We supply 48 V power to mobile-phone base stations, and field crews change failed supplies while the site runs.
We need a plug-in rectifier module, mains in and 48 V DC out, for our existing shelf.

1. Volume: 200,000 a year.
2. Four modules share a shelf. If one fails, three must carry 8 kW. Battery float is 53.5 V, range 43 to 57 V.
3. Full output on 230 V mains, plus or minus 10%; reduced output down to 100 V. Ride through a 10 ms mains gap.
4. At least 95% efficient at full load, in room air up to 50 °C. Air enters at the front and leaves at the rear.
5. IEC 62368-1, with mains isolated from the output.
6. Bay: 105.6 mm wide, 41.4 high, at 110 pitch. Strips 7 wide and 4.2 deep fill both top corners. A 90 degree V rail on each wall, 4.2 above the floor and 1.4 proud, starts 27 behind the shelf's face.
7. Socket: starts 266 mm behind the face. It takes a centred card edge 82 wide and 2 thick, ending at 279, underside 4 above the floor. Its keys need slots 1.6 and 1.2 wide, 15.8 and 33.25 left of centre, seen from the front.
8. Locking slot in the left wall: 3.2 deep, 2.5 high, centred 30.9 above the floor, front edge 10.5 behind the face.
9. Nothing more than 20 mm ahead of the face, because of the cabinet door.
10. One gloved hand changes it, without tools: under 25 N to unlock. The socket parts at up to 80 N. An unlocked module must show it, and three status lamps must be visible.
11. Mass: 2 kg at most.
12. If there is a fan, the depot changes it within five minutes without opening the case.
13. Factory cost under 120 dollars, at most 12 of it for case, front and latch.
14. We and nearby suppliers do circuit assembly, machining, moulding, casting, laser cutting, presswork, extrusion, winding, welding, plating and painting.

---

**What three modules must carry**

8,000 W over three modules is 2,667 W each, so I rate the module at 3,000 W. That is 56 A at 53.5 V and 62.5 A at 48 V. At 96% efficiency the input is 3,125 W: 15.1 A at 207 V, with 125 W of loss. The 95% limit allows 158 W.

For a 20 K rise in hot air of 1.09 kg/m³, 125 W needs 125 / (1.09 × 1,005 × 20) = 0.0057 m³/s, about 21 m³/h; 158 W needs 26. The socket parts at up to 80 N, so I design the handle for a 100 N pull.

**A 40 mm fan in a 40.8 mm case**

The bay leaves room for a case 105 wide and 40.8 high. Two 0.8 mm sheets leave 39.2 inside, so a 40 mm fan does not fit under a closed lid. A smaller fan would fit, but it moves less air and the lid must come off to change it. I stand the 40 mm fan on the floor and let its top lie flush in a cut-out of the cover: 0.8 + 40 = 40.8. It then lifts straight out.

At the rear the fan would breathe hot air, and the board leading to the card edge leaves only 34.8 mm above it. So the fan goes at the front, with the board cut away around it. It is a bought 40 x 40 x 28 unit of 30 CFM (51 m³/h) in free air.

The front has 50 vents of 5 mm square, about 1,235 mm². The rear grille has 30 windows, about 1,540 mm². The fan's own ring, between a 37.4 bore and a 22 hub, is about 720 mm², so neither end is the narrowest place.

**Mains up one side, 48 V back down the other**

One 2 mm board carries the circuit and ends as the card edge; its copper and smaller parts are not modelled. Mains runs forward along one side, is rectified and lifted to a 400 V bus, then crosses the transformer at y = 105 and returns as 48 V. Earth and precharge contacts are the longest, so they meet first when the shelf is live.

A diode bridge at the mains would lose about 12.2 A × 1.8 V = 22 W at 230 V. MOSFETs under the board do that job with less.

The hold-up capacitors are 30 x 45 cans. Upright they would need 45 mm, and there are 34 between board and cover, so they lie down. Two of 560 µF give 1,120 µF. A 10 ms gap takes 31 J and pulls the bus from 400 V to about 323 V, which the resonant stage must make up by lowering its frequency.

The ten power devices on heat sinks lose 72 W. Clamping them to the case wall is cheap, but the next module is 5 mm away and no air passes there. Instead they sit on two finned sinks in line behind the fan. Both are cut from one aluminium extrusion, 88 and 46 mm long, so one die serves both.

Two tinned copper busbars, 6.5 x 2, help the board with the output: 62.5 / 13 = 4.8 A/mm² if a bar carries it all.

**A case for a few dollars**

An extruded aluminium tube is stiff, but each opening would be milled and the grille would be another piece. At 200,000 a year and 12 dollars for case, front and latch, progressive dies win. Base and cover are 0.8 mm steel, zinc plated. They are too large and thin to tumble, and plating alone would leave cut edges that can cut a hand, so both dies must coin every edge within reach blunt (not in the model yet), at the price of a further station in each.

The base is a tray with a V-groove folded into each wall for the bay's rails. The cover steps down 4 mm over the outer 7 mm on each side, which clears the corner strips and keeps the module from going in upside down. Its rear end folds down as the grille.

Screws are countersunk M2.5, flush with the sheet. Threads sit in extruded collars, which make 0.8 mm of sheet into 1.6 mm of thread. Polycarbonate film lines base and cover, because parts stand only 2 mm under the lid and the busbars 1.2 mm above the floor.

**One pull that unlocks and withdraws**

A fixed bow handle needs some 25 mm behind it for gloved fingers, against 20 allowed, and a separate latch besides. I use a handle that lies against the panel and swings out 30 degrees. It is a zinc casting on a 4 mm steel pin.

A finger on the handle, 7 mm behind the pin, draws a 1.5 mm stainless catch inward by 3.7 mm. The catch stands 3 mm out of the case, so it ends about 0.7 mm inside the wall's outer face. A 20 degree swing would move it only 2.5 mm and leave it caught. On the way in, a 20 degree ramp pushes the catch back; its notch is wide enough that the handle stays still.

When open, the handle's heel lands on the front plate and the pull goes on into the case. The grip is 63 mm to the side of the pin and the heel 18.7 mm on the other side. A 100 N pull therefore puts 100 × 63 / 18.7 = 337 N on the heel and 437 N on the pin. The rails see about 110 MPa beside the pivot, half of what die-cast zinc yields at.

A coil spring, 17 mm free and 12 fitted, pushes the catch out. A red flag on the catch's tail sits 0.6 mm outside its window when locked and fills 2.2 mm of it when the catch is in.

**The front as a unit**

A 1 mm steel plate carries fan, panel, handle and catch. Its folded sides, roof and foot take the screws and both pin bearings. The PC-ABS panel has moulded hooks that hold the handle shut, so no extra spring or screw is needed. A clear polycarbonate light pipe is trapped between plate and panel.

**Order of assembly**

1. Clinch six standoffs into the base and stick in the liner.
2. Screw the power devices to the sinks; solder the board complete.
3. Feed the board in from the front and screw it down.
4. Build the front unit, slide it in and fix it with five screws.
5. Lower the fan in, plug it in and drive its four screws through the panel.
6. Fit the lined cover with ten screws; add the label.

**Check against the brief**

- Volume: not shown. The processes suit 200,000 a year, but cycle times and hand work have still to be worked out.
- 8 kW from three: 9 kW by rating from 48 V up, and 3 × 62.5 × 43 = 8,063 W at 43 V; to be tested, as is the 43 to 57 V range.
- Mains: with the input limited to 17 A, full output at 95% efficiency needs 3,158 / 17 = 186 V, so 207 V suffices; to be tested, with the 100 V limit.
- 10 ms gap: to be tested, also with capacitors at the low end of their tolerance.
- Efficiency: the listed parts lose 115 W, leaving 43 W of the allowance for mains bridge, copper and fan. The fan alone may take 12 W, so 96% is unlikely; to be tested.
- 50 °C and airflow: to be tested. In free air the fan moves 2 to 2.4 times what is needed; behind vents and grille it moves less.
- IEC 62368-1: missed as long as a lost neutral can burst the bulk capacitors (see the weak spots); the rest is to be tested.
- Bay: missed at one corner. The case fits, 105 wide and 40.9 high over the label, with 0.2 mm at the rails. But the front plate's top right corner reaches 48.3 mm from the middle and the strip starts at 45.8, so they meet 1 mm before the end. The corner must be cut back to 45.5.
- Socket: met, the edge is 82 x 2, 4 above the floor, has both key slots and ends at 279 mm.
- Locking slot: 2.5 to 2.9 mm engaged across the 0.2 mm of side play that the rails leave, if the slot is at least 10 mm long; the buyer must tell us its length.
- Projection: met, 16 mm.
- Unlocking: about 12 N estimated; to be tested. Only 2.5 mm is free behind the grip, so try it with gloves.
- 80 N withdrawal: to be tested; worked at 100 N above.
- Flag and three lamps: met. The flag shows over the last 18 mm of the way in; further out, the module itself plainly stands proud. From beyond 45 degrees to the right, the flag's edge may show even when locked.
- Mass: about 1.66 kg estimated; to be weighed.
- Fan change: no cover screw is touched, but the plug lies just behind the cut-out, 27 mm down; to be timed.
- Cost: not costed. Stamped steel, one sink extrusion and moulded hooks serve it.

Weak spots, of which I accept only the handle's push; the others stay open:

- The front is only 28% open; the flow through it must be worked out from the fan's curve.
- At 55 °C (5 above the brief's limit), 17 A in and 62.5 A out, board copper is estimated at 125 to 127 °C against the laminate's 130; measure this first, and if it isn't confirmed, use thicker copper or a hotter-rated laminate.
- Contact fingers are estimated to run at 16 to 28 A/mm²; their heating has to be worked out before release.
- The inrush resistor still feeds the bus with the relay open, so mains above about 320 V would overcharge the 450 V capacitors. A lost neutral can bring that and burst them, which is a miss. Before release a second relay, which the model does not have, must cut the resistor's path too; whether it opens before the bus passes 450 V, what it costs and where it fits on the full board have still to be worked out. A hot restart at 300 V needs a trial.
- The handle needs a push over its last 4 degrees.

design.py (build123d, millimetres) builds the pieces and their assembly, and ends with product, the parts list, where each made piece names the folder of its shop programs. Its other words: bodies: what moves as one, the first standing still; joins: how the copies of a body hold; joints: a tree, each at 0 in the pose drawn; holds_by: the pair that keeps a setting, or hand, or load; stops: copies that meet at the end of a range; followers: pushed along until they touch; springs: their two ends; cables: drawn only; order: each copy with the way it comes from, and how far; show: about six seconds of the product at work; limbs: a latch, tab or flap that bends as part of its piece; yearly: how many are made in a year; spec: the ratings, loads, sizes and flows of such a product; tools: tool points with their payload. Part 1 of 2:

FILE: design.py
"""48 V, 3 kW hot-swap telecom rectifier module: x across, y from the rear grille to the front panel, z up."""
from math import cos, hypot, radians, sin, sqrt, tan

from build123d import *


WIDTH, HEIGHT, LENGTH = 105, 40.8, 265
SHEET, BEND_R = 0.8, 0.5
SIDE, MIDDLE, BEND = WIDTH / 2, HEIGHT / 2, BEND_R + SHEET
WALL_TOP, LIP_X, STEP_X = 36, 46, 45.5  # the cover steps down on to the base's lips
LIP_ENDS = {-1: 238, 1: LENGTH}
RELIEF, CORNER_R = 1, 1
TAB_Z = (7.4, 33.2)  # rear tabs, behind the grille
GROOVE_Z, GROOVE_DEEP, GROOVE_END = 4.2, 1.3, 240  # for the bay's rail; open at the rear, it stops short of the front
GROOVE_V = GROOVE_DEEP + BEND * (sqrt(2) - 1)  # its depth without the rounding
GROOVE_TOP, FLOOR_X = 6.8, SIDE - BEND - 0.5  # the groove's three bends end at a relief, and ahead of that a slit under the case parts floor and wall
FAN_CUT = (-4.5, 235)  # inner corner of the cover's cut-out
COVER_SLOT, COVER_NOTCH = (25, 259.5, 6, 2), (10.5, LENGTH, 6, 3)  # x, y, width, length
GRILLE_X, GRILLE_Z, GRILLE_ARCH = 51.3, (6.6, 35.6), (43, 9)
GRILLE_LIP = 3  # the grille's lower edge is folded inward, which stiffens it against a thumb
WINDOW, WINDOW_PITCH, WINDOW_Z = (10.1, 5.1), (11.4, 6.3), 14.2
WINDOWS = [((col - 3.5) * WINDOW_PITCH[0], WINDOW_Z + row * WINDOW_PITCH[1])
           for row in range(4) for col in range(8) if row < 3 or 0 < col < 7]
LABEL, LABEL_Y = (70, 45, 0.1), 41.5

# Case screws, M2.5 with thin countersunk heads, in extruded collars
THREAD, CLEAR, HEAD, COLLAR = 2.5, 2.9, 4.1, 0.8
HEAD_H = (HEAD - THREAD) / 2
CASE_SCREW, PANEL_SCREW = 4, 8
LEDGE_SCREWS = [(side * 48.7, y) for side in (-1, 1) for y in (49, 141, 218)]
REAR_SCREWS = [(side * 48.5, 19.5) for side in (-1, 1)]
FRONT_SCREW_Y, SIDE_SCREW_Z, SIDE_HOLE = 260.5, (7, 27), (17, 2)
TOP_SCREWS = [(1.5, FRONT_SCREW_Y), (40, FRONT_SCREW_Y)]

# Fan 40: holes on a square of 32. It stands on the floor and lifts out through the cover's cut-out
FAN, FAN_DEEP, FAN_PITCH, FAN_FLANGE, FAN_BORE, FAN_HUB = 40, 28, 32, 4.5, 37.4, 22
FAN_CORNER, FAN_POCKET = 3, ((8.5, 12.5, 14.5), 3.4, 12)  # a pocket's edges and lowest line from the middle, its depth and length
FAN_X, FAN_Z = -25.3, SHEET + FAN / 2
FAN_HOLES = [(FAN_X + i * FAN_PITCH / 2, FAN_Z + k * FAN_PITCH / 2) for i in (-1, 1) for k in (-1, 1)]
FAN_SCREW, FAN_CLEAR, FAN_ACCESS = (4, 6), 4.4, 6  # thread and length; holes in plate and panel
M3_CLEAR, WASHER = 3.4, (6.2, 3.1, 0.8)  # spring washer DIN 127 B, pressed flat

# Front plate, which carries fan, panel and latch
PLATE = 1
PLATE_Y, PLATE_X, PLATE_BEND = LENGTH - PLATE, SIDE - SHEET, BEND_R + PLATE
INLET, CHEEK_Z, CHEEK_ENDS = 36.4, (3.2, 34), {-1: 256, 1: 241.5}
ROOF_X, ROOF_END, FOOT_X, FOOT_END = (-2.5, 43.5), 255, (24.5, 38.5), 249
GUIDE_X, GUIDE_Y, GUIDE_Z, STAY_X, STAY_Z = 14, (246.6, 253.8), 27, (30, ROOF_X[1]), 29

# Front panel
PANEL_W, PANEL_H, PANEL_DEEP, PANEL_WALL = 107, 41.5, 6, 1.6
DRAFT, SHUT_OFF = 1, 3.5  # on walls, and where the mould's halves meet
PANEL_Y = LENGTH + PANEL_DEEP
PANEL_SCREWS = [(-47.4, MIDDLE), (36.3, MIDDLE)]
VENT, VENT_PITCH, VENT_ROWS, VENT_FIELDS = 5, 6.1, 6, ((-22.25, 7), (13, 2))  # middle and columns of each field
RIBS = ((-44, -1, 5), (6, 20.5, 5), (29.5, 35, 3))  # x from, x to and rows of the ribs behind the vents
BAFFLE_X, SIGHT = 21, (24, 2.8, 4)  # a wall that keeps warm air from the latch's slots off the fan; the flag's window
HOOK_X, HOOK_W, HOOK_H, HOOK_T, BARB, REST_X = -46.8, 4, 6.95, 1.1, 0.55, -51  # two hooks hold the handle shut with 12 N

# Handle, catch and spring
PIVOT, PIN, PIN_LONG, PIN_SEAT, PIN_BEARING, PIN_COLLAR, SWING = (31.5, 258.5), 4, 38, 3.98, 4.1, 1.2, 30
FOOT_SCREW = (PIVOT[0], 252.5)  # in line with the pull on the pin's lower end
LIFT = 2.5  # of the rails off the panel, so that the vents behind them draw air
REACH = PANEL_Y + LIFT - PIVOT[1]
RAIL, RAIL_PITCH, KNUCKLE, RAIL_DEEP, GRIP, GRIP_DEEP = 4, 21, 7, (3.5, 7), 5, 7.5
RAIL_Z, RAIL_EDGE = (MIDDLE - RAIL_PITCH / 2, MIDDLE + RAIL_PITCH / 2), (RAIL_PITCH + RAIL) / 2
HEEL = (REACH * cos(radians(SWING)) - (LENGTH - PIVOT[1])) / sin(radians(SWING))  # lands on the front plate, along its cheek
HEEL_BAR = 4.3
FINGER, FINGER_AT = 2.4, (1.5, -7)
NECK_SLOT_X, HEEL_SLOT_X, RAIL_SLOT = (27.1, 40), 51.2, RAIL + 0.5
CATCH_T, CATCH_Y, CATCH_Z, CATCH_OUT, RAMP = 1.5, (244.2, 254.2), RAIL_Z[1], 3, 20  # ramp, slots and stay are greased
TAIL, TAIL_Y, TAIL_X, SHOULDER_X, NOTCH, PLAY = 3, 250.2, 11.5, 28.5, (7, 4.7), 0.15
CATCH_WAY, STAY_Y = CATCH_Y[0] - 0.7, CATCH_Y[0] - PLAY  # where the slots in wall and cheek end; the stay guides the rear edge
TRAVEL = FINGER_AT[0] * (1 - cos(radians(SWING))) - FINGER_AT[1] * sin(radians(SWING))
FLAG_T, FLAG_W, FLAG_ARM, FLAG_END = 2.5, 7, 4, PANEL_Y - PANEL_WALL - 0.6
FLAG_X = SHOULDER_X - FLAG_T
FLAG_SLOT = (SHOULDER_X - (FLAG_T + TRAVEL) / 2, MIDDLE), FLAG_T + TRAVEL + 0.6, FLAG_ARM + 0.6
SPRING_D, SPRING_WIRE, SPRING_FITTED, SPRING_FREE = 5.2, 0.6, FLAG_X - GUIDE_X, 17

BOARD_T, BOARD_Z, BOARD_X, BOARD_Y = 2, 4, 49, (2.5, 248.5)
DECK = BOARD_Z + BOARD_T
EDGE_X, EDGE_Y, FINGER_ROOT = 41, -14, -4.2
KEY_SLOTS = [(15.8, 1.6), (33.25, 1.2)]  # x, width
BARRIER_Y = 105  # between the mains side and the output side
EARTH_POSTS = [(19.5, 8), (17.5, 79)]
POSTS, POST_D = [*EARTH_POSTS, (11, 236), (-42, 8), (-40, 135), (16, 190.5)], 5.4
BUSBAR, BUSBARS = (6.5, 46, 2), [(-3.2, 60.5), (-33.5, 60.5)]  # for the output and its return, under the board
LINER, LINER_Y, LINER_TOP, LINER_X = 0.4, (2.6, 234), 29.5, PLATE_X - GROOVE_DEEP - 0.3
COVER_LINER_END = STAY_Y - PLATE - 0.5

# Heat sinks: one extrusion in two lengths, in line behind the fan, with the devices along its flat face
SINK_X, SINK_W, SINK_H, SINK_BASE, REBATE = -21, 23, 32, 7, (1.4, 2.5)
FIN, FIN_PITCH, FINS, TOP_FIN = 1.3, 4.9, 7, 20.5  # the top fin keeps 3 from the cover's step
SINK_SCREW_X, SINK_TAP = -(SINK_BASE + REBATE[0]) / 2, 7
DEVICE_Z, PAD_T, PAD_H, PAD_HOLE, LEAD_X = SINK_H - FIN / 2 - 2.5 * FIN_PITCH, 0.3, 28, 3.2, -18.2
PRIMARY_SINK, SECONDARY_SINK = (142, 230), (35, 81)
PAD_LONG = PRIMARY_SINK[1] - PRIMARY_SINK[0] + 2 * 1.5  # the pad stands out at both ends, for creepage from the live tabs
BRIDGE_Y, BOOST_Y, DIODE_Y = (150.3, 166.8), (222, 183.3), (208.3, 197)
RECTIFIER_Y = [40.75 + 11.5 * k for k in range(4)]
SINK_SCREW_Y = {(a, b): (a + (b - a) / 4, b - (b - a) / 4) for a, b in (PRIMARY_SINK, SECONDARY_SINK)}
SINK_SCREWS = [(SINK_X + SINK_SCREW_X, y) for pair in SINK_SCREW_Y.values() for y in pair]

# Control cards, upright on right-angle headers, and the three lamps
CARD, CARD_T, PINS, PIN_PITCH, HEADER_ROW = (60, 30), 1.6, 21, 2.54, 4.04
PRIMARY_CARD, SECONDARY_CARD, CARD_HEADER = (1.5, 221), (12, 45), 27  # the pin rows' middles; from the card's rear edge
LAMP_X, LAMP_Z, PIPE_D, PIPE_Y, PIPE_BAR, PIPE_BAR_W = 2.2, [MIDDLE + 5.4 * k for k in (1, 0, -1)], 3, 260, 1.6, 4.4

# Bought parts on the board: x, y and turn of each copy, the leads about that place, and the size of their holes
LEAD_OUT, PLUG_H, PLUG_AT, CAN = BOARD_T + 1.3, 8, (-8, 229), (30, 45)
ON_BOARD = {
    "Bridge MOSFET": ([(LEAD_X, y, 0) for y in BRIDGE_Y], [(0, -5.45), (0, 0), (0, 5.45)], 1.6),
    "Boost MOSFET": ([(LEAD_X, y, 0) for y in BOOST_Y], [(0, -5.45), (0, 0), (0, 5.45)], 1.6),
    "Boost diode": ([(LEAD_X, y, 0) for y in DIODE_Y], [(0, -2.54), (0, 2.54)], 1.2),
    "Rectifier MOSFET": ([(LEAD_X, y, 0) for y in RECTIFIER_Y], [(0, -2.54), (0, 0), (0, 2.54)], 1.2),
    "Filter choke": ([(34.5, 51.5, 0), (34.5, 82.5, 0)], [(7.5, -5), (7.5, 5), (-7.5, -5), (-7.5, 5)], 1.9),
    "Boost choke": ([(1.25, 176.75, 90), (1.25, 143.5, 90)], [(4, -8), (9, 0)], 2),
    "Bulk capacitor": ([(33, 139.5, 0), (33, 241.5, 180)], [(-5, 0), (5, 0)], 2),
    "Resonant choke": ([(29, 124, 0)], [(-10, -9), (-10, 9)], 2),
    "Transformer": ([(-6.5, BARRIER_Y, 0)], [(-9.5, 17), (14.5, 17), *[(x, -17) for x in (-15, -10, -3, 2, 10, 15)]], 2.6),
    "Auxiliary transformer": ([(-38.3, BARRIER_Y, 0)], [*[(x, 8.75) for x in (7.5, 3, -1.5, -4.5)], (-2, -8.75), (3, -8.75)], 1.1),
    "Gate transformer": ([(-19.5, 134, -90)], [(4, -3), (4, 3), (-4, -6), (-4, -3), (-4, 3), (-4, 6)], 0.9),
    "Output choke": ([(-9.2, 29.8, 90)], [(4, -3.5), (-4, 3.5)], 3.2),
    "Card header": ([(*PRIMARY_CARD, 0), (*SECONDARY_CARD, 0)], [(0, (k - (PINS - 1) / 2) * PIN_PITCH) for k in range(PINS)], 1),
    "Fan connector": ([(*PLUG_AT, 0)], [(0, y) for y in (-3, -1, 1, 3)], 0.8),
}

X, Y, Z = Vector(1, 0, 0), Vector(0, 1, 0), Vector(0, 0, 1)
STAND = (Align.CENTER, Align.CENTER, Align.MIN)
CUT = Mode.SUBTRACT


def slab(xs, ys, zs, mode=Mode.ADD):
    """A box between two values of each coordinate."""
    with Locations((min(xs), min(ys), min(zs))):
        Box(*(abs(b - a) for a, b in (xs, ys, zs)), align=Align.MIN, mode=mode)


def across(y):
    """The plane at y, sketched in x and z; its normal points to the rear."""
    return Plane.XZ.offset(-y)


def flange(at, out, up, width, leg, t=SHEET):
    """A bend and its leg: the sheet runs along out to at, on its inner face, and turns up there."""
    with BuildPart() as part:
        with BuildSketch(Plane(at, out, out.cross(up))):
            with Locations((0, BEND_R)):
                Circle(BEND_R + t)
                Circle(BEND_R, mode=CUT)
                Rectangle(BEND_R + t, BEND_R + t, align=(Align.MIN, Align.MAX), mode=Mode.INTERSECT)
            with Locations((BEND_R, BEND_R)):
                Rectangle(t, leg - BEND_R, align=Align.MIN)
        extrude(amount=width / 2, both=True)
    return part.part


def collar_at(at, up, t=SHEET, d=THREAD, h=COLLAR):
    """An extruded hole, tapped if it has the thread's size; at lies on the face from which it rises."""
    with Locations(Plane(at, z_dir=up)):
        Cylinder((d + t) / 2, h, align=STAND)
        Cylinder(d / 2, 2 * max(t, h) + 0.2, mode=CUT)


def countersink(at, up, depth=SHEET):
    with Locations(Plane(at, z_dir=up)):
        CounterSinkHole(CLEAR / 2, HEAD / 2, depth, 90)


def wall_line(inset):
    """The base's outer face, or a face so far inside it: from the floor's middle, over the groove, to the right lip."""
    x, half = SIDE - inset, GROOVE_V - (SHEET - inset) * tan(radians(22.5))
    return [(0, inset), (x, inset), (x, GROOVE_Z - half), (x - half, GROOVE_Z), (x, GROOVE_Z + half), (x, WALL_TOP - inset), (LIP_X, WALL_TOP - inset)]


def make_base():
    with BuildPart() as base:
        with BuildSketch(across(LENGTH)):
            outer, inner = wall_line(0), wall_line(SHEET)
            Polygon(*outer, *inner[::-1], align=None)
            for line, convex, concave in ((outer, BEND, BEND_R), (inner, BEND_R, BEND)):
                for k, corner in enumerate(line[1:-1], 1):
                    fillet(vertices().sort_by_distance(corner)[0], concave if k == 3 else convex)
            mirror(about=Plane.YZ)
        extrude(amount=LENGTH)
        for side in (-1, 1):  # ahead of the groove the wall is flat down to its foot
            slab((side * FLOOR_X, side * SIDE), (GROOVE_END, LENGTH), (0, SHEET), CUT)
            slab((0, side * SIDE), (GROOVE_END, LENGTH), (SHEET, GROOVE_TOP), CUT)
            slab((side * PLATE_X, side * SIDE), (GROOVE_END + RELIEF, LENGTH), (0, GROOVE_TOP))
        slab((-SIDE, SIDE), (0, RELIEF), (TAB_Z[1], WALL_TOP), CUT)
        slab((-SIDE, SIDE), (0, SHEET + BEND + 0.5), (TAB_Z[0] - RELIEF, TAB_Z[1] + RELIEF), CUT)
        slab((-SIDE, 0), (LIP_ENDS[-1], LENGTH), (WALL_TOP - BEND - 0.5, WALL_TOP), CUT)
        slab((-SIDE, -PLATE_X), (LIP_ENDS[-1] + 2 * RELIEF, LENGTH), (WALL_TOP - 2 * BEND, WALL_TOP))  # plain edge beside the fan
        slab((0, SIDE), (CATCH_WAY, LENGTH), (CATCH_Z - 1, CATCH_Z + 1), CUT)  # the catch's way out
        for side in (-1, 1):
            slab((side * PLATE_X, side * SIDE), (SHEET + BEND, SHEET + BEND + 0.5), TAB_Z)
            add(flange((side * PLATE_X, SHEET + BEND, sum(TAB_Z) / 2), -Y, -side * X, TAB_Z[1] - TAB_Z[0], PLATE_X - STEP_X))
            for z in SIDE_SCREW_Z:
                countersink((side * SIDE, FRONT_SCREW_Y, z), side * X)
        with Locations(Plane.YZ * Pos(FRONT_SCREW_Y, SIDE_HOLE[0])):
            Cylinder(SIDE_HOLE[1] / 2, WIDTH, mode=CUT)
        for x, y in LEDGE_SCREWS:
            collar_at((x, y, WALL_TOP - SHEET), -Z)
        for x, z in REAR_SCREWS:
            collar_at((x, 2 * SHEET, z), Y)
        countersink((*FOOT_SCREW, 0), -Z)
        with Locations(*POSTS):
            Cylinder(POST_D / 2, SHEET, align=STAND, mode=CUT)
    return base.part


def make_cover():
    flat, start = STEP_X - BEND, BEND + 0.5
    with BuildPart() as cover:
        slab((-flat, flat), (start, LENGTH), (HEIGHT - SHEET, HEIGHT))
        for side in (-1, 1):
            middle, long = (start + LENGTH) / 2, LENGTH - start
            add(flange((side * flat, middle, HEIGHT - SHEET), side * X, -Z, long, HEIGHT - SHEET - WALL_TOP - BEND))
            add(flange((side * STEP_X, middle, WALL_TOP + BEND), -Z, side * X, long, SIDE - STEP_X))
        fillet([e for e in cover.edges().filter_by(Axis.Z).group_by(Axis.Y)[0] if abs(e.center().X) > GRILLE_X], CORNER_R)
        # the grille, folded down from the top
        slab((-flat, flat), (BEND, start), (HEIGHT - SHEET, HEIGHT))
        add(flange((0, BEND, HEIGHT - SHEET), -Y, -Z, 2 * flat, HEIGHT - SHEET - GRILLE_Z[1]))
        with BuildSketch(across(SHEET)):
            with Locations((0, sum(GRILLE_Z) / 2)):
                RectangleRounded(2 * GRILLE_X, GRILLE_Z[1] - GRILLE_Z[0], CORNER_R)
            Rectangle(2 * GRILLE_ARCH[0], 2 * (GRILLE_ARCH[1] + BEND), mode=CUT)
        extrude(amount=SHEET)
        add(flange((0, SHEET, GRILLE_ARCH[1] + BEND), -Z, Y, 2 * (GRILLE_ARCH[0] - RELIEF), GRILLE_LIP - SHEET))
        with BuildSketch(across(SHEET)):
            with Locations(*WINDOWS):
                RectangleRounded(*WINDOW, 0.5)
        extrude(amount=SHEET, mode=CUT)
        slab((-SIDE, FAN_CUT[0]), (FAN_CUT[1], LENGTH), (WALL_TOP, HEIGHT), CUT)
        for x, y, w, l in (COVER_SLOT, COVER_NOTCH):
            with BuildSketch(Plane.XY.offset(HEIGHT)):
                with Locations((x, y)):
                    RectangleRounded(w, l, 0.5)
            extrude(amount=-SHEET, mode=CUT)
        for at in [(x, y, WALL_TOP + SHEET) for x, y in LEDGE_SCREWS] + [(x, y, HEIGHT) for x, y in TOP_SCREWS]:
            countersink(at, Z)
        for x, z in REAR_SCREWS:
            countersink((x, 0, z), -Y)
    return cover.part


def plate_outline():
    """The front plate's flat face, in x and z, with a relief beside each bend."""
    x, top, low = PLATE_X - PLATE_BEND, HEIGHT - SHEET - PLATE_BEND, SHEET + PLATE_BEND
    edge, sill, shoulder = x - 0.5, SHEET + 0.2, CHEEK_Z[1] + 1
    return [(-edge, sill), (FOOT_X[0] - 1.5, sill), (FOOT_X[0] - 1.5, low + 0.5), (FOOT_X[0], low + 0.5), (FOOT_X[0], low),
            (FOOT_X[1], low), (FOOT_X[1], low + 0.5), (edge, low + 0.5), (edge, CHEEK_Z[0]), (x, CHEEK_Z[0]), (x, CHEEK_Z[1]),
            (edge, CHEEK_Z[1]), (edge, shoulder), (LIP_X - 0.3, shoulder), (ROOF_X[1], top - 0.5), (ROOF_X[1], top), (ROOF_X[0], top),
            (ROOF_X[0], top - 0.5), (FAN_CUT[0] - 0.3, top - 0.5), (FAN_CUT[0] - 0.3, HEIGHT), (-LIP_X, HEIGHT), (-edge, shoulder),
            (-edge, CHEEK_Z[1]), (-x, CHEEK_Z[1]), (-x, CHEEK_Z[0]), (-edge, CHEEK_Z[0])]

def make_front_plate():
    roof, inside = HEIGHT - SHEET, PLATE_X - PLATE
    with BuildPart() as plate:
        with BuildSketch(across(LENGTH)):
            Polygon(*plate_outline(), align=None)
            with Locations((FAN_X, FAN_Z)):
                Circle(INLET / 2, mode=CUT)
            with Locations(*FAN_HOLES):
                Circle(FAN_CLEAR / 2, mode=CUT)
            with Locations(FLAG_SLOT[0]):
                RectangleRounded(*FLAG_SLOT[1:], 0.5, mode=CUT)
            with Locations(*[(LAMP_X, z) for z in LAMP_Z]):
                Circle(PIPE_D / 2 + 0.1, mode=CUT)
            with Locations(*[(sum(NECK_SLOT_X) / 2, z) for z in RAIL_Z]):
                RectangleRounded(NECK_SLOT_X[1] - NECK_SLOT_X[0], RAIL_SLOT, 0.5, mode=CUT)
        extrude(amount=PLATE)
        for side, end in CHEEK_ENDS.items():
            add(flange((side * (PLATE_X - PLATE_BEND), PLATE_Y, sum(CHEEK_Z) / 2), side * X, -Y, CHEEK_Z[1] - CHEEK_Z[0], PLATE_Y - end, PLATE))
            for z in SIDE_SCREW_Z:
                collar_at((side * inside, FRONT_SCREW_Y, z), -side * X, PLATE)
        # roof and foot carry the pivot pin; two arms of the roof carry the catch's guide and its stay
        add(flange((sum(ROOF_X) / 2, PLATE_Y, roof - PLATE_BEND), Z, -Y, ROOF_X[1] - ROOF_X[0], PLATE_Y - ROOF_END, PLATE))
        add(flange((sum(FOOT_X) / 2, PLATE_Y, SHEET + PLATE_BEND), -Z, -Y, FOOT_X[1] - FOOT_X[0], PLATE_Y - FOOT_END, PLATE))
        slab((ROOF_X[0], GUIDE_X - PLATE_BEND - 0.5), (GUIDE_Y[1], ROOF_END), (roof - PLATE, roof))
        slab((ROOF_X[0], GUIDE_X - PLATE_BEND), GUIDE_Y, (roof - PLATE, roof))
        add(flange((GUIDE_X - PLATE_BEND, sum(GUIDE_Y) / 2, roof - PLATE), X, -Z, GUIDE_Y[1] - GUIDE_Y[0], roof - PLATE - GUIDE_Z, PLATE))
        slab(STAY_X, (STAY_Y + BEND_R, ROOF_END), (roof - PLATE, roof))
        add(flange((sum(STAY_X) / 2, STAY_Y + BEND_R, roof - PLATE), -Y, -Z, STAY_X[1] - STAY_X[0], roof - PLATE - STAY_Z, PLATE))
        slot = (CATCH_Z - CATCH_T / 2 - PLAY, CATCH_Z + CATCH_T / 2 + PLAY)
        slab((GUIDE_X - PLATE, GUIDE_X), (TAIL_Y - TAIL / 2 - PLAY, TAIL_Y + TAIL / 2 + PLAY), slot, CUT)
        slab((inside, PLATE_X), (CATCH_WAY, CATCH_Y[1] + PLAY), slot, CUT)
        for z, up in ((roof - PLATE, -Z), (SHEET + PLATE, Z)):
            collar_at((*PIVOT, z), up, PLATE, PIN_BEARING, PIN_COLLAR)
        for x, y in TOP_SCREWS:
            collar_at((x, y, roof - PLATE), -Z, PLATE)
        collar_at((*FOOT_SCREW, SHEET + PLATE), Z, PLATE)
        for x, z in PANEL_SCREWS:
            collar_at((x, PLATE_Y, z), -Y, PLATE)
    return plate.part


def beside_rails(points):
    """A section beside each rail of the handle, across the hooks' width; points: out from the rail's side, up from the panel's face."""
    with BuildPart() as part:
        with BuildSketch(Plane.YZ.offset(-HOOK_X)):
            for side in (-1, 1):
                Polygon(*[(MIDDLE + side * (RAIL_EDGE + u), PANEL_DEEP + v) for u, v in points][::side], align=None)
        extrude(amount=HOOK_W / 2, both=True)
    return part.part


def panel_outside():
    """The panel's outer form; its rim lies on z = 0 and its face looks up, so that y is the height and x is mirrored."""
    face, top = Plane.XY.offset(PANEL_DEEP), HOOK_H + 1.5
    with BuildPart() as hooks:  # still filled under their barbs
        with BuildSketch(face):
            with Locations((-HOOK_X, MIDDLE)):
                Rectangle(HOOK_W, PANEL_H)
        extrude(amount=top, taper=SHUT_OFF)
        add(beside_rails([(-BARB - 1, 0), (HOOK_T + 0.25, 0), (HOOK_T, top), (0.35, top), (-BARB, HOOK_H + 0.2), (-BARB, HOOK_H)]), mode=Mode.INTERSECT)
    with BuildPart() as form:
        with BuildSketch():
            with Locations((0, PANEL_H / 2)):
                RectangleRounded(PANEL_W, PANEL_H, 1.5)
        extrude(amount=PANEL_DEEP, taper=DRAFT)
        fillet(form.edges().group_by(Axis.Z)[-1], 1)
        add(hooks.part)
        with BuildSketch(face):  # the handle's rest
            with Locations((-REST_X, MIDDLE)):
                SlotOverall(8, 1.2, rotation=90)
        extrude(amount=LIFT, taper=DRAFT)
        with Locations(*[(-x, z, PANEL_DEEP) for x, z in PANEL_SCREWS]):
            Cone(CLEAR / 2, HEAD / 2, (HEAD - CLEAR) / 2, align=(Align.CENTER, Align.CENTER, Align.MAX), mode=CUT)
    return form.part


def make_front_panel():
    under = Plane.XY.offset(PANEL_DEEP - PANEL_WALL)
    with BuildPart() as panel:
        add(panel_outside())
        with BuildSketch():
            with Locations((0, PANEL_H / 2)):
                RectangleRounded(PANEL_W - 2 * PANEL_WALL, PANEL_H - 2 * PANEL_WALL, 0.8)
        extrude(amount=PANEL_DEEP - PANEL_WALL, taper=DRAFT, mode=CUT)
        with BuildSketch():
            with Locations(*[(-x, z) for x, z in PANEL_SCREWS]):
                Circle(2.7)
        extrude(amount=PANEL_DEEP - PANEL_WALL, taper=-DRAFT)
        fillet(panel.edges().filter_by_position(Axis.Z, PANEL_DEEP - PANEL_WALL - 0.01, PANEL_DEEP - PANEL_WALL + 0.01), 0.5)
        for start, end, rows in RIBS:  # they stand on the front plate and carry a thumb's push
            with BuildSketch(under):
                with Locations((-(start + end) / 2, FAN_Z)), GridLocations(0, VENT_PITCH, 1, rows):
                    Rectangle(end - start + 0.4, VENT_PITCH - VENT)
            extrude(amount=PANEL_WALL - PANEL_DEEP, taper=DRAFT)
        with BuildSketch(under):
            with Locations((-BAFFLE_X, PANEL_H / 2)):
                Rectangle(VENT_PITCH - VENT, PANEL_H - PANEL_WALL)
        extrude(amount=PANEL_WALL - PANEL_DEEP, taper=DRAFT)
        with BuildSketch():
            with Locations(*[(-x, z) for x, z in PANEL_SCREWS]):
                Circle(CLEAR / 2)
            with Locations(*[(-x, z) for x, z in FAN_HOLES]):
                Circle(FAN_ACCESS / 2)
        extrude(amount=PANEL_DEEP, mode=CUT)
        add(beside_rails([(-BARB - 1, -PANEL_WALL), (0.28, -PANEL_WALL), (0.2, HOOK_H - BARB - 0.2), (-BARB, HOOK_H), (-BARB - 1, HOOK_H)]), mode=CUT)
        with BuildSketch(under):
            vents = [Vector(x, FAN_Z) + at.position for x, columns in VENT_FIELDS for at in GridLocations(VENT_PITCH, VENT_PITCH, columns, VENT_ROWS)]
            with Locations(*[(-at.X, at.Y) for at in vents if all((at - Vector(hole)).length > 2 for hole in FAN_HOLES)]):
                RectangleRounded(VENT, VENT, 0.6)
            with Locations((-SIGHT[0], MIDDLE)):
                RectangleRounded(*SIGHT[1:], 0.6)
            with Locations(*[(-LAMP_X, z) for z in LAMP_Z]):
                Circle(PIPE_D / 2 + 0.1)
            with Locations(*[(-(NECK_SLOT_X[0] + HEEL_SLOT_X) / 2, z) for z in RAIL_Z]):
                RectangleRounded(HEEL_SLOT_X - NECK_SLOT_X[0], RAIL_SLOT + 0.3, 0.5)
            with Locations((-HEEL_SLOT_X, MIDDLE)):
                Rectangle(HEEL_SLOT_X - PIVOT[0] - HEEL + HEEL_BAR + 0.5, RAIL_PITCH, align=(Align.MIN, Align.CENTER))
        extrude(amount=PANEL_WALL, mode=CUT)
    return panel.part


def handle_casting():
    """About the pivot's middle. The die parts at y = REACH, the rails' rear face."""
    end, lean, r = -SIDE - PIVOT[0], tan(radians(DRAFT)), KNUCKLE / 2
    with BuildPart() as rail:
        with BuildSketch():
            Polygon((end, REACH), (HEEL, REACH), (HEEL - 0.2, REACH + 3), (0, REACH + RAIL_DEEP[1]), (-12, REACH + RAIL_DEEP[1]),
                    (end + 0.1, REACH + RAIL_DEEP[0]), align=None)
            Polygon((-r, 0), (r, 0), (r + REACH * lean, REACH), (-r - REACH * lean, REACH), align=None)
            Circle(r)
        extrude(amount=RAIL / 2, both=True)
    with BuildPart() as finger:
        x, y = FINGER_AT
        with BuildSketch():
            Polygon((x - FINGER / 2, y), (x + FINGER / 2, y), (x + FINGER / 2 - y * lean, 0), (x - FINGER / 2 + y * lean, 0), align=None)
            with Locations(FINGER_AT):
                Circle(FINGER / 2)
        extrude(amount=RAIL / 2, both=True)
    with BuildPart() as draft:
        with BuildSketch(Plane.YZ):
            half, back = RAIL / 2, REACH + 10
            Polygon((REACH, -half), (REACH + 10, 10 * lean - half), (REACH + 10, half - 10 * lean), (REACH, half),
                    (-10, half - back * lean), (-10, back * lean - half), align=None)
        extrude(amount=WIDTH, both=True)
    lower, upper = rail.part & draft.part, (rail.part + finger.part) & draft.part
    with BuildPart() as bow:
        with BuildSketch(Plane.YZ.offset(end)):
            with BuildLine():
                top = RAIL_EDGE - RAIL_DEEP[0] * lean
                Polyline((REACH + RAIL_DEEP[0], top), (REACH, RAIL_EDGE), (REACH, -RAIL_EDGE), (REACH + RAIL_DEEP[0], -top))
                ThreePointArc((REACH + RAIL_DEEP[0], -top), (REACH + GRIP_DEEP, 0), (REACH + RAIL_DEEP[0], top))
            make_face()
        extrude(amount=GRIP)
        with BuildSketch(Plane.XY):
            Polygon((end, REACH), (end + GRIP, REACH), (end + GRIP - 0.4, REACH + 14), (end + 0.4, REACH + 14), align=None)
        extrude(amount=HEIGHT, both=True, mode=Mode.INTERSECT)
    with BuildPart() as handle:
        add(lower.moved(Pos(Z=-RAIL_PITCH / 2)))
        add(upper.moved(Pos(Z=RAIL_PITCH / 2)))
        add(bow.part)
        with BuildSketch():  # two bars tie the rails; the heel's spreads the stop's force over the plate's whole cheek
            Polygon((-5, REACH), (0, REACH), (-0.2, REACH + 3.5), (-4.8, REACH + 3.5), align=None)
            Polygon((HEEL - HEEL_BAR, REACH), (HEEL, REACH), (HEEL - 0.2, REACH + 3), (HEEL - HEEL_BAR + 0.2, REACH + 4), align=None)
        extrude(amount=RAIL_PITCH / 2, both=True)
    return handle.part


def make_handle():
    with BuildPart() as handle:
        add(handle_casting())
        Hole(PIN_SEAT / 2)
    return handle.part


def catch_outline():
    """Tail for the spring, notch for the handle's finger, square nose with a ramp behind it."""
    lug, tip, (rear, front) = PIVOT[0] + FINGER_AT[0] - FINGER / 2 - 0.04, SIDE + CATCH_OUT, CATCH_Y
    return [(TAIL_X, TAIL_Y - TAIL / 2), (SHOULDER_X, TAIL_Y - TAIL / 2), (SHOULDER_X, rear + 1.4), (SHOULDER_X + 3, rear), (SIDE, rear),
            (tip, rear + CATCH_OUT / tan(radians(RAMP))), (tip, front), (lug + NOTCH[0], front), (lug + NOTCH[0], front - NOTCH[1]),
            (lug, front - NOTCH[1]), (lug, front), (SHOULDER_X, front), (SHOULDER_X, TAIL_Y + TAIL / 2), (TAIL_X, TAIL_Y + TAIL / 2)]


def make_catch():
    with BuildPart() as catch:
        with BuildSketch() as outline:
            Polygon(*catch_outline(), align=None)
            fillet(outline.vertices(), 0.4)
        extrude(amount=CATCH_T)
    return catch.part


def make_flag():
    """It rides on the catch's tail, and shows in the panel's window while the catch is not out. About the tail: x forward, y up."""
    half, low = FLAG_W / 2, MIDDLE - CATCH_Z - FLAG_ARM / 2
    with BuildPart() as flag:
        with BuildSketch() as outline:
            Polygon((-half, half), (-half, low), (FLAG_END - TAIL_Y, low), (FLAG_END - TAIL_Y, low + FLAG_ARM), (half, low + FLAG_ARM), (half, half), align=None)
            fillet(outline.vertices(), 0.6)
            Rectangle(TAIL + 0.2, CATCH_T + 0.2, mode=CUT)
        extrude(amount=FLAG_T, taper=DRAFT)
    return flag.part


def make_tube(d, bore, long):
    with BuildPart() as tube:
        Cylinder(d / 2, long, align=STAND)
        Hole(bore / 2)
    return tube.part


def make_catch_spring():
    """The room that its coils take."""
    return make_tube(SPRING_D, SPRING_D - 2 * SPRING_WIRE, SPRING_FITTED)


def make_pivot_pin():
    with BuildPart() as pin:
        Cylinder(PIN / 2, PIN_LONG, align=STAND)
        chamfer(pin.edges().filter_by(GeomType.CIRCLE), 0.4)
    return pin.part


def make_light_pipe():
    """Three rods on a bar that is caught between front plate and panel; z = 0 is the plate's face."""
    rods = [(0, z - MIDDLE) for z in LAMP_Z]
    with BuildPart() as pipe:
        for long in (PANEL_DEEP, PIPE_Y - LENGTH):
            with BuildSketch():
                with Locations(*rods):
                    Circle(PIPE_D / 2)
            extrude(amount=long, taper=DRAFT)
        with BuildSketch():
            SlotCenterToCenter(LAMP_Z[0] - LAMP_Z[-1] + 6, PIPE_BAR_W, rotation=90)
        extrude(amount=PIPE_BAR, taper=DRAFT)
        with BuildSketch():  # two feet, which bear on the panel
            with GridLocations(0, LAMP_Z[0] - LAMP_Z[-1] + 6.4, 1, 2):
                Circle(1)
        extrude(amount=PANEL_DEEP - PANEL_WALL, taper=DRAFT)
        fillet([e for e in pipe.edges().filter_by_position(Axis.Z, PIPE_BAR - 0.01, PIPE_BAR + 0.01) if e.is_closed], 0.3)
    return pipe.part


def liner_outline(half, end):
    """Beside the fan, a liner runs on to end."""
    (rear, front), beside = LINER_Y, FAN_CUT[0] + 0.5
    return [(-half, rear), (half, rear), (half, end), (beside, end), (beside, front), (-half, front)]


def make_base_liner():
    flat = LINER_X - LINER - BEND_R
    with BuildPart() as liner:
        with BuildSketch():
            Polygon(*liner_outline(flat, BOARD_Y[1]), align=None)
        extrude(amount=LINER)
        for side, end in ((-1, LINER_Y[1]), (1, BOARD_Y[1])):
            add(flange((side * flat, (LINER_Y[0] + end) / 2, LINER), side * X, Z, end - LINER_Y[0], LINER_TOP - SHEET - LINER, LINER))
        with Locations(*POSTS):
            Hole(POST_D / 2 + 0.3)
    return liner.part


def make_cover_liner():
    with BuildPart() as liner:
        with BuildSketch() as outline:
            Polygon(*liner_outline(STEP_X - BEND, COVER_LINER_END), align=None)
            fillet(outline.vertices(), 1)
        extrude(amount=LINER)
    return liner.part


def make_strip(width, long, t):
    with BuildPart() as strip:
        with BuildSketch():
            RectangleRounded(width, long, 1)
        extrude(amount=t)
    return strip.part


def make_label():
    return make_strip(*LABEL)


def make_busbar():
    return make_strip(*BUSBAR)


def sink_section():
    """x from the devices' face, y up from the board."""
    with BuildSketch() as section:
        Rectangle(SINK_BASE, SINK_H, align=(Align.MAX, Align.MIN))
        with Locations(*[(0, SINK_H - k * FIN_PITCH) for k in range(1, FINS)]):
            Rectangle(SINK_W, FIN, align=Align.MAX)
        with Locations((0, SINK_H)):
            Rectangle(TOP_FIN, FIN, align=Align.MAX)
        Rectangle(*REBATE, align=(Align.MAX, Align.MIN), mode=CUT)  # creepage from the devices' pads, and room for a thermistor
        fillet(section.vertices(), 0.5)
    return section.sketch


def make_sink(ends, devices):
    with BuildPart() as sink:
        with BuildSketch(across(ends[1])):
            add(sink_section())
        extrude(amount=ends[1] - ends[0])
        with Locations(*[Plane.YZ * Pos(y, DEVICE_Z) for y in devices]):
            Hole(1.5, SINK_BASE + 0.6)
        with Locations(*[(SINK_SCREW_X, y) for y in SINK_SCREW_Y[ends]]):
            Hole(1.5, SINK_TAP)
            Hole(1.25, SINK_TAP + 1.5)
    return sink.part


def make_primary_sink():
    return make_sink(PRIMARY_SINK, BRIDGE_Y + BOOST_Y + DIODE_Y)


def make_secondary_sink():
    return make_sink(SECONDARY_SINK, RECTIFIER_Y)


def make_primary_pad():
    """Lies flat: x along the sink, y up from the board."""
    with BuildPart() as pad:
        with BuildSketch():
            with Locations((sum(PRIMARY_SINK) / 2, REBATE[1] + PAD_H / 2)):
                RectangleRounded(PAD_LONG, PAD_H, 1)
            with Locations(*[(y, DEVICE_Z) for y in BRIDGE_Y + BOOST_Y + DIODE_Y]):
                Circle(PAD_HOLE / 2, mode=CUT)
        extrude(amount=PAD_T)
    return pad.part


def spots(name):
    return [Pos(x, y) * Rot(Z=turn) for x, y, turn in ON_BOARD[name][0]]


def make_main_board():
    rear, front = BOARD_Y
    beside, behind = FAN_CUT[0], FAN_CUT[1] - 0.5  # clear of the fan
    with BuildPart() as board:
        with BuildSketch() as outline:
            Polygon((-EDGE_X, EDGE_Y), (EDGE_X, EDGE_Y), (EDGE_X, rear), (BOARD_X, rear), (BOARD_X, front), (beside, front),
                    (beside, behind), (-BOARD_X, behind), (-BOARD_X, rear), (-EDGE_X, rear), align=None)
            fillet(outline.vertices(), 1.2)
            for x, w in KEY_SLOTS:
                with Locations((x, EDGE_Y)):
                    SlotOverall(2 * (FINGER_ROOT - EDGE_Y), w, rotation=90, mode=CUT)
            with Locations(*POSTS, *SINK_SCREWS):
                Circle(1.6, mode=CUT)
            for name, (_, leads, hole) in ON_BOARD.items():
                with Locations(*spots(name)), Locations(*leads):
                    Circle(hole / 2, mode=CUT)
        extrude(amount=BOARD_T)
    return board.part


def make_control_card():
    """x from its rear edge, y up from the main board."""
    _, leads, hole = ON_BOARD["Card header"]
    with BuildPart() as card:
        with BuildSketch() as outline:
            Rectangle(*CARD, align=Align.MIN)
            fillet(outline.vertices(), 1)
            with Locations(*[(CARD_HEADER + v, HEADER_ROW) for _, v in leads]):
                Circle(hole / 2, mode=CUT)
        extrude(amount=CARD_T)
    return card.part


# Bought parts; those on the board stand on z = 0. Windings, threads and the washers' split are left off


def leads_of(name, top=1):
    _, leads, hole = ON_BOARD[name]
    with Locations(*[(u, v, -LEAD_OUT) for u, v in leads]):
        Cylinder(hole / 2 - 0.15, LEAD_OUT + top, align=STAND)


def make_device(name, wide, tall, thick, tab, hole_down, pad=PAD_T):
    """TO-247, or TO-220 full-pack with its thinner tab."""
    back, top = SINK_X + pad - LEAD_X, DEVICE_Z + hole_down
    with BuildPart() as device:
        slab((back, back + tab), (-wide / 2, wide / 2), (top - tall, top))
        slab((back, back + thick), (-wide / 2, wide / 2), (top - tall, DEVICE_Z - 3.3))
        with Locations(Plane.YZ * Pos(0, DEVICE_Z)):
            Hole(M3_CLEAR / 2)
        leads_of(name, top - tall)
    return device.part


def make_toroid(name, d, wide, base):
    """A wound ring core, upright on its base."""
    with BuildPart() as choke:
        with BuildSketch(Plane.XY.offset(d / 2 + 1)):
            with Locations((d / 3, 0)):
                RectangleRounded(d / 3, wide, d / 8)
        revolve(axis=Axis((0, 0, d / 2 + 1), Y))
        Box(base, wide, 2, align=STAND)
        leads_of(name)
    return choke.part


def make_ferrite(name, wide, long, thick, coil):
    """A pair of ferrite cores round a wound bobbin, lying on its pin rails."""
    axis = coil / 2 + 0.5
    with BuildPart() as part:
        slab((-wide / 2, wide / 2), (-long / 2, long / 2), (axis - thick / 2, axis + thick / 2))
        slab((-coil / 2 - 0.3, coil / 2 + 0.3), (-0.34 * long, 0.34 * long), (0, 2 * axis), CUT)
        with Locations(across(0) * Pos(0, axis)):
            Cylinder(coil / 2, 0.7 * long)
        for side in (-1, 1):
            slab((-0.45 * wide, 0.45 * wide), (side * 0.3 * long, side * long / 2), (0, axis - thick / 2))
        leads_of(name)
    return part.part

def make_bulk_capacitor():
    """It lies in a bed of silicone, with its terminals bent down; the vent is at the far end."""
    (d, long), neck, axis = CAN, 2.5, CAN[0] / 2 + 0.5
    with BuildPart() as can:
        with Locations(across(neck + long) * Pos(0, axis)):
            Cylinder(d / 2, long, align=STAND)
        fillet(can.edges().filter_by(GeomType.CIRCLE), 1.2)
        slab((-6, 6), (2 * neck, long), (0, 2))
        leads_of("Bulk capacitor", axis + 1)
        with Locations(*[across(neck) * Pos(u, axis) for u, _ in ON_BOARD["Bulk capacitor"][1]]):
            Cylinder(0.7, neck, align=STAND)
    return can.part


def make_card_header():
    half = PIN_PITCH / 2
    with BuildPart() as header:
        Box(PIN_PITCH, PINS * PIN_PITCH, PIN_PITCH, align=STAND)
        leads_of("Card header", HEADER_ROW + 0.4)
        with Locations(*[Plane.YZ.offset(-half - CARD_T - 1) * Pos(v, HEADER_ROW) for _, v in ON_BOARD["Card header"][1]]):
            Cylinder(0.3, half + CARD_T + 1, align=STAND)
    return header.part


def make_fan_connector():
    with BuildPart() as plug:
        Box(4.5, 9.9, PLUG_H, align=STAND)
        leads_of("Fan connector")
    return plug.part


def make_fan_frame():
    """A square block; the outlet, with the motor's struts, lies on z = 0. Top and bottom have two pockets each behind the inlet's flange."""
    (near, lowest, far), deep, long = FAN_POCKET
    half, flange_z = FAN / 2, FAN_DEEP - FAN_FLANGE
    with BuildPart() as pockets:
        with BuildSketch(Plane.XY.offset(flange_z)):
            Polygon((near, half), (lowest, half - deep), (far, half), align=None)
        extrude(amount=hypot(deep, long), dir=(0, deep, -long))
        mirror(about=Plane.YZ)
    with BuildPart() as frame:
        with BuildSketch():
            RectangleRounded(FAN, FAN, FAN_CORNER)
        extrude(amount=FAN_DEEP)
        with PolarLocations(0, 2):
            add(pockets.part, mode=CUT)
        Hole(FAN_BORE / 2)
        Cylinder(FAN_HUB / 2, 2.5, align=STAND)
        with PolarLocations((FAN_BORE + FAN_HUB) / 4, 4, 45):
            Box((FAN_BORE - FAN_HUB) / 2 + 1, 2, 2.5, align=STAND)
        with GridLocations(FAN_PITCH, FAN_PITCH, 2, 2):
            Hole(1.75)
    return frame.part


def make_fan_rotor():
    low, high, tip = 2.9, FAN_DEEP - 0.5, FAN_BORE / 2 - 0.6
    with BuildPart() as blade:
        for r, lean in ((FAN_HUB / 2 - 4, 62), (tip + 1, 45)):
            with BuildSketch(Plane((r, 0, 17), (0, cos(radians(lean)), sin(radians(lean))), X)):
                Rectangle(16 / sin(radians(lean)), 1)
        loft()
        Cylinder(tip, high, align=STAND, mode=Mode.INTERSECT)
    with BuildPart() as rotor:
        with Locations((0, 0, low)):
            Cylinder(FAN_HUB / 2, high - low, align=STAND)
        fillet(rotor.edges().group_by(Axis.Z)[-1], 2)
        with PolarLocations(0, 5):
            add(blade.part)
    return rotor.part


def cross_recess(top, size, deep):
    with Locations((0, 0, top)):
        for turn in (0, 90):
            Box(size, 0.6, 2 * deep, rotation=(0, 0, turn), mode=CUT)


def make_flat_screw(long):
    with BuildPart() as screw:
        hang = (Align.CENTER, Align.CENTER, Align.MAX)
        Cylinder(THREAD / 2, long, align=hang)
        Cone(THREAD / 2, HEAD / 2, HEAD_H, align=hang)
        cross_recess(0, 2.1, 0.9)
    return screw.part


def make_pan_screw(d, long):
    with BuildPart() as screw:
        Cylinder(2.8, 2.4, align=STAND)
        fillet(screw.edges().group_by(Axis.Z)[-1], 1.2)
        Cylinder(d / 2, long, align=(Align.CENTER, Align.CENTER, Align.MAX))
        cross_recess(2.4, 3, 1.4)
    return screw.part


def facing(at, way):
    return Location(Plane(at, z_dir=way))


def forward(x, y, z):
    """A piece's z points to the front and its y up."""
    return Location(Plane((x, y, z), -X, Y))


def upright(x, y, z):
    """A flat piece stands along the case, with its top face toward +x."""
    return Location(Plane((x, y, z), Y, X))


def on_board(name, part):
    return [Pos(Z=DECK) * spot * part for spot in spots(name)]


def card_place(x, y):
    return upright(x - PIN_PITCH / 2 - CARD_T, y - CARD_HEADER, DECK)


if __name__ == "__main__":
    TO247, TO220 = (15.9, 21, 5, 5, 6.2), (10.2, 15.9, 4.7, 2.6, 3.3)
    case_screw, panel_screw, washer = make_flat_screw(CASE_SCREW), make_flat_screw(PANEL_SCREW), make_tube(*WASHER)
    standoff = make_tube(POST_D, 3, BOARD_Z)  # its hexagonal head, clinched flush into the floor, is left off
    m3, fan_screw, busbar = {long: make_pan_screw(3, long) for long in (6, 8, 10, 12)}, make_pan_screw(*FAN_SCREW), make_busbar()
    fan = forward(FAN_X, PLATE_Y - FAN_DEEP, FAN_Z)
    long_seats = [upright(SINK_X + PAD_T + TO247[3], y, DECK + DEVICE_Z) for y in BRIDGE_Y + BOOST_Y]
    seats = [upright(SINK_X + pad + TO220[3], y, DECK + DEVICE_Z) for pad, ys in ((PAD_T, DIODE_Y), (0, RECTIFIER_Y)) for y in ys]
    on_washer = Pos(Z=WASHER[2])
    assembly = Compound(children=[
        Pos(0, 0, 0) * make_base(),  # Base-1
        Pos(0, 0, 0) * make_cover(),  # Cover-1
        Pos(0, LABEL_Y, HEIGHT) * make_label(),  # Label-1
        Pos(0, 0, SHEET) * make_base_liner(),  # Base liner-1
        Pos(0, 0, HEIGHT - SHEET - LINER) * make_cover_liner(),  # Cover liner-1
        *[Pos(x, y, 0) * standoff for x, y in POSTS],  # Standoff
        *[Pos(x, y, WALL_TOP + SHEET) * case_screw for x, y in LEDGE_SCREWS],  # Case screw
        *[Pos(x, y, HEIGHT) * case_screw for x, y in TOP_SCREWS],  # Case screw
        *[facing((x, 0, z), -Y) * case_screw for x, z in REAR_SCREWS],  # Case screw
        *[facing((side * SIDE, FRONT_SCREW_Y, z), side * X) * case_screw for side in (-1, 1) for z in SIDE_SCREW_Z],  # Case screw
        facing((*FOOT_SCREW, 0), -Z) * case_screw,  # Case screw-15
        Pos(0, 0, 0) * make_front_plate(),  # Front plate-1
        forward(0, LENGTH, 0) * make_front_panel(),  # Front panel-1
        *[forward(x, PANEL_Y, z) * panel_screw for x, z in PANEL_SCREWS],  # Panel screw
        forward(LAMP_X, LENGTH, MIDDLE) * make_light_pipe(),  # Light pipe-1
        Pos(*PIVOT, MIDDLE) * make_handle(),  # Handle-1
        Pos(*PIVOT, MIDDLE - PIN_LONG / 2) * make_pivot_pin(),  # Pivot pin-1
        Pos(0, 0, CATCH_Z - CATCH_T / 2) * make_catch(),  # Catch-1
        upright(FLAG_X, TAIL_Y, CATCH_Z) * make_flag(),  # Latch flag-1
        upright(GUIDE_X, TAIL_Y, CATCH_Z) * make_catch_spring(),  # Catch spring-1
        fan * make_fan_frame(),  # Fan frame-1
        fan * make_fan_rotor(),  # Fan rotor-1
        *[forward(x, LENGTH, z) * fan_screw for x, z in FAN_HOLES],  # Fan screw
        Pos(0, 0, BOARD_Z) * make_main_board(),  # Main board-1
        *[Pos(x, y, BOARD_Z - BUSBAR[2]) * busbar for x, y in BUSBARS],  # Busbar
        *[Pos(x, y, DECK) * washer for x, y in POSTS],  # Spring washer
        *[Pos(x, y, DECK) * on_washer * m3[6] for x, y in POSTS],  # Board screw
        card_place(*PRIMARY_CARD) * make_control_card(),  # Primary control card-1
        card_place(*SECONDARY_CARD) * make_control_card(),  # Secondary control card-1
        Pos(SINK_X, 0, DECK) * make_primary_sink(),  # Primary heat sink-1
        Pos(SINK_X, 0, DECK) * make_secondary_sink(),  # Secondary heat sink-1
        upright(SINK_X, 0, DECK) * make_primary_pad(),  # Primary thermal pad-1
        *[facing((x, y, BOARD_Z), -Z) * m3[8] for x, y in SINK_SCREWS],  # Sink screw
        *[seat * washer for seat in long_seats + seats],  # Spring washer
        *[seat * on_washer * m3[12] for seat in long_seats],  # Long device screw
        *[seat * on_washer * m3[10] for seat in seats],  # Device screw
        *on_board("Bridge MOSFET", make_device("Bridge MOSFET", *TO247)),  # Bridge MOSFET
        *on_board("Boost MOSFET", make_device("Boost MOSFET", *TO247)),  # Boost MOSFET
        *on_board("Boost diode", make_device("Boost diode", *TO220)),  # Boost diode
        *on_board("Rectifier MOSFET", make_device("Rectifier MOSFET", *TO220, pad=0)),  # Rectifier MOSFET
        *on_board("Filter choke", make_toroid("Filter choke", 26, 14, 20)),  # Filter choke
        *on_board("Boost choke", make_toroid("Boost choke", 31, 21.5, 20)),  # Boost choke
        *on_board("Output choke", make_toroid("Output choke", 20, 11, 14)),  # Output choke
        *on_board("Resonant choke", make_ferrite("Resonant choke", 26.5, 25, 19, 21.5)),  # Resonant choke
        *on_board("Transformer", make_ferrite("Transformer", 42, 42, 20, 31)),  # Transformer
        *on_board("Auxiliary transformer", make_ferrite("Auxiliary transformer", 20, 20, 6.7, 9.5)),  # Auxiliary transformer
        *on_board("Gate transformer", make_ferrite("Gate transformer", 11.5, 15, 6, 8)),  # Gate transformer
        *on_board("Bulk capacitor", make_bulk_capacitor()),  # Bulk capacitor
        *on_board("Card header", make_card_header()),  # Card header
        *on_board("Fan connector", make_fan_connector()),  # Fan connector
    ])


def copies(name, last, first=1):
    return [f"{name}-{k}" for k in range(first, last + 1)]


def fitted(*names):
    return [copy for name in names for copy in copies(name, len(ON_BOARD[name][0]))]


def made(folder, material, finish, **more):
    return {"folder": folder, "material": material, "finish": finish, **more}


def bought(name, material, finish, grams, **more):
    return {"bought": name, "material": material, "finish": finish, "grams": grams, **more}


def flat_screw(long):
    return bought(f"thin countersunk cross-recess screw M2.5 x {long}, head {HEAD} x {HEAD_H:.1f}, with locking patch", "steel", "zinc steel", 0.05 * long,
                  threads=[{"male": True, "d": THREAD, "pitch": 0.45, "from": [0, 0, -HEAD_H], "to": [0, 0, -long]}])


def tapped(d, pitch, starts, way, long):
    return [{"male": False, "d": d, "pitch": pitch, "from": list(at), "to": list(Vector(at) + way * long)} for at in starts]


def put(names, way, travel):
    return {"put": names, "from": list(way), "travel": travel}


FAN_NAME = "axial fan 40 x 40 x 28, 12 V 12 W, 30 CFM 500 Pa, four sleeved wires, ball bearings"
HEAVY = ("Filter choke", "Boost choke", "Output choke", "Resonant choke", "Transformer", "Bulk capacitor")  # bedded in silicone
MAGNETICS = ("Filter choke", "Boost choke", "Output choke", "Resonant choke", "Transformer", "Auxiliary transformer", "Gate transformer")
HOOKS = {"lower hook": -1, "upper hook": 1}

product = {
    "name": "48 V 3 kW hot-swap telecom rectifier module",
    "yearly": 200000,
    "pieces": {
        "Base": made("base", "steel DC01", "zinc steel"),
        "Cover": made("cover", "steel DC01", "#b4b88a zinc steel"),
        "Front plate": made("front_plate", "steel DC01", "zinc steel"),
        "Front panel": made("front_panel", "PC-ABS V0", "#7d8284 plastic"),
        "Handle": made("handle", "zinc", "#25282a paint"),
        "Catch": made("catch", "stainless steel 304", "stainless steel"),
        "Latch flag": made("flag", "PC-ABS V0", "#c0281e plastic"),
        "Catch spring": made("catch_spring", "spring steel", "steel"),
        "Light pipe": made("light_pipe", "PC", "clear"),
        "Label": made("label", "PET", "#dfe6f0 plastic"),
        "Base liner": made("base_liner", "PC V0", "black plastic", flexible=True),
        "Cover liner": made("cover_liner", "PC V0", "black plastic"),
        "Primary heat sink": made("primary_sink", "aluminium 6063-T6", "aluminium"),
        "Secondary heat sink": made("secondary_sink", "aluminium 6063-T6", "aluminium"),
        "Primary thermal pad": made("primary_pad", "silicone", "#d9a7a0 rubber"),
        "Busbar": made("busbar", "copper", "tin"),
        "Main board": made("main_board", "FR4", "green plastic"),
        "Primary control card": made("primary_card", "FR4", "green plastic"),
        "Secondary control card": made("secondary_card", "FR4", "green plastic"),
        "Fan frame": bought(FAN_NAME, "pbt, glass-filled", "#30343c plastic", 32),
        "Fan rotor": bought(FAN_NAME, "pbt, glass-filled, on a steel ring magnet", "black plastic", 20),
        # Header and plug are one piece here; only the header is soldered, and the plug goes in after the front
        "Fan connector": bought("four-pin plug and header, 2 mm pitch, 2 A", "PA66", "white plastic", 0.5),
        "Card header": bought("right-angle pin header 1 x 21, 2.54 mm pitch", "tinned brass in PBT", "black plastic", 1.5),
        "Bridge MOSFET": bought("MOSFET TO-247, 650 V 25 mOhm, 7 W loss", "copper and epoxy", "black plastic", 6),
        "Boost MOSFET": bought("MOSFET TO-247, 650 V 40 mOhm, 13 W loss", "copper and epoxy", "black plastic", 6),
        "Boost diode": bought("SiC diode TO-220 full-pack, 650 V 20 A, 6 W loss", "copper and epoxy", "black plastic", 2),
        # Full-packs insulate themselves: the rectifier's sit on their sink with a film of thermal grease
        "Rectifier MOSFET": bought("MOSFET TO-220 full-pack, 150 V 5 mOhm, 5 W loss", "copper and epoxy", "black plastic", 2),
        "Filter choke": bought("common-mode choke 2 x 1 mH 20 A, 2 W loss", "copper on ferrite", "copper", 35),
        "Boost choke": bought("toroidal choke 150 uH 20 A, 7 W loss", "copper on powder core", "copper", 85),
        "Output choke": bought("toroidal choke 1 uH 70 A, 2 W loss", "copper on powder core", "copper", 20),
        "Resonant choke": bought("ferrite choke PQ26/25 7 uH 22 A, 5 W loss", "copper and ferrite", "#44464a plastic", 55),
        "Transformer": bought("ferrite transformer EER42/20 15:4:4, 35 uH, 3 kVA, 4 kV insulation, 17 W loss", "copper and ferrite", "#44464a plastic", 190),
        "Auxiliary transformer": bought("flyback transformer EFD20, 2 x 12 V 18 VA, 1 W loss", "copper and ferrite", "#d8b830 plastic", 14),
        "Gate transformer": bought("gate drive transformer 1:1:1", "copper and ferrite", "#44464a plastic", 4),
        "Bulk capacitor": bought("electrolytic capacitor 560 uF 450 V 105 C, 30 x 45, terminals for lying down", "aluminium", "#4a2c28 plastic", 48),
        "Standoff": bought("self-clinching standoff for thin sheet, M3 x 4, barrel 5.4", "steel", "zinc steel", 0.5,
                           threads=tapped(3, 0.5, [(0, 0, BOARD_Z)], -Z, BOARD_Z)),
        "Case screw": flat_screw(CASE_SCREW),
        "Panel screw": flat_screw(PANEL_SCREW),
        "Board screw": {"bought": "ISO7045 M3x6"},
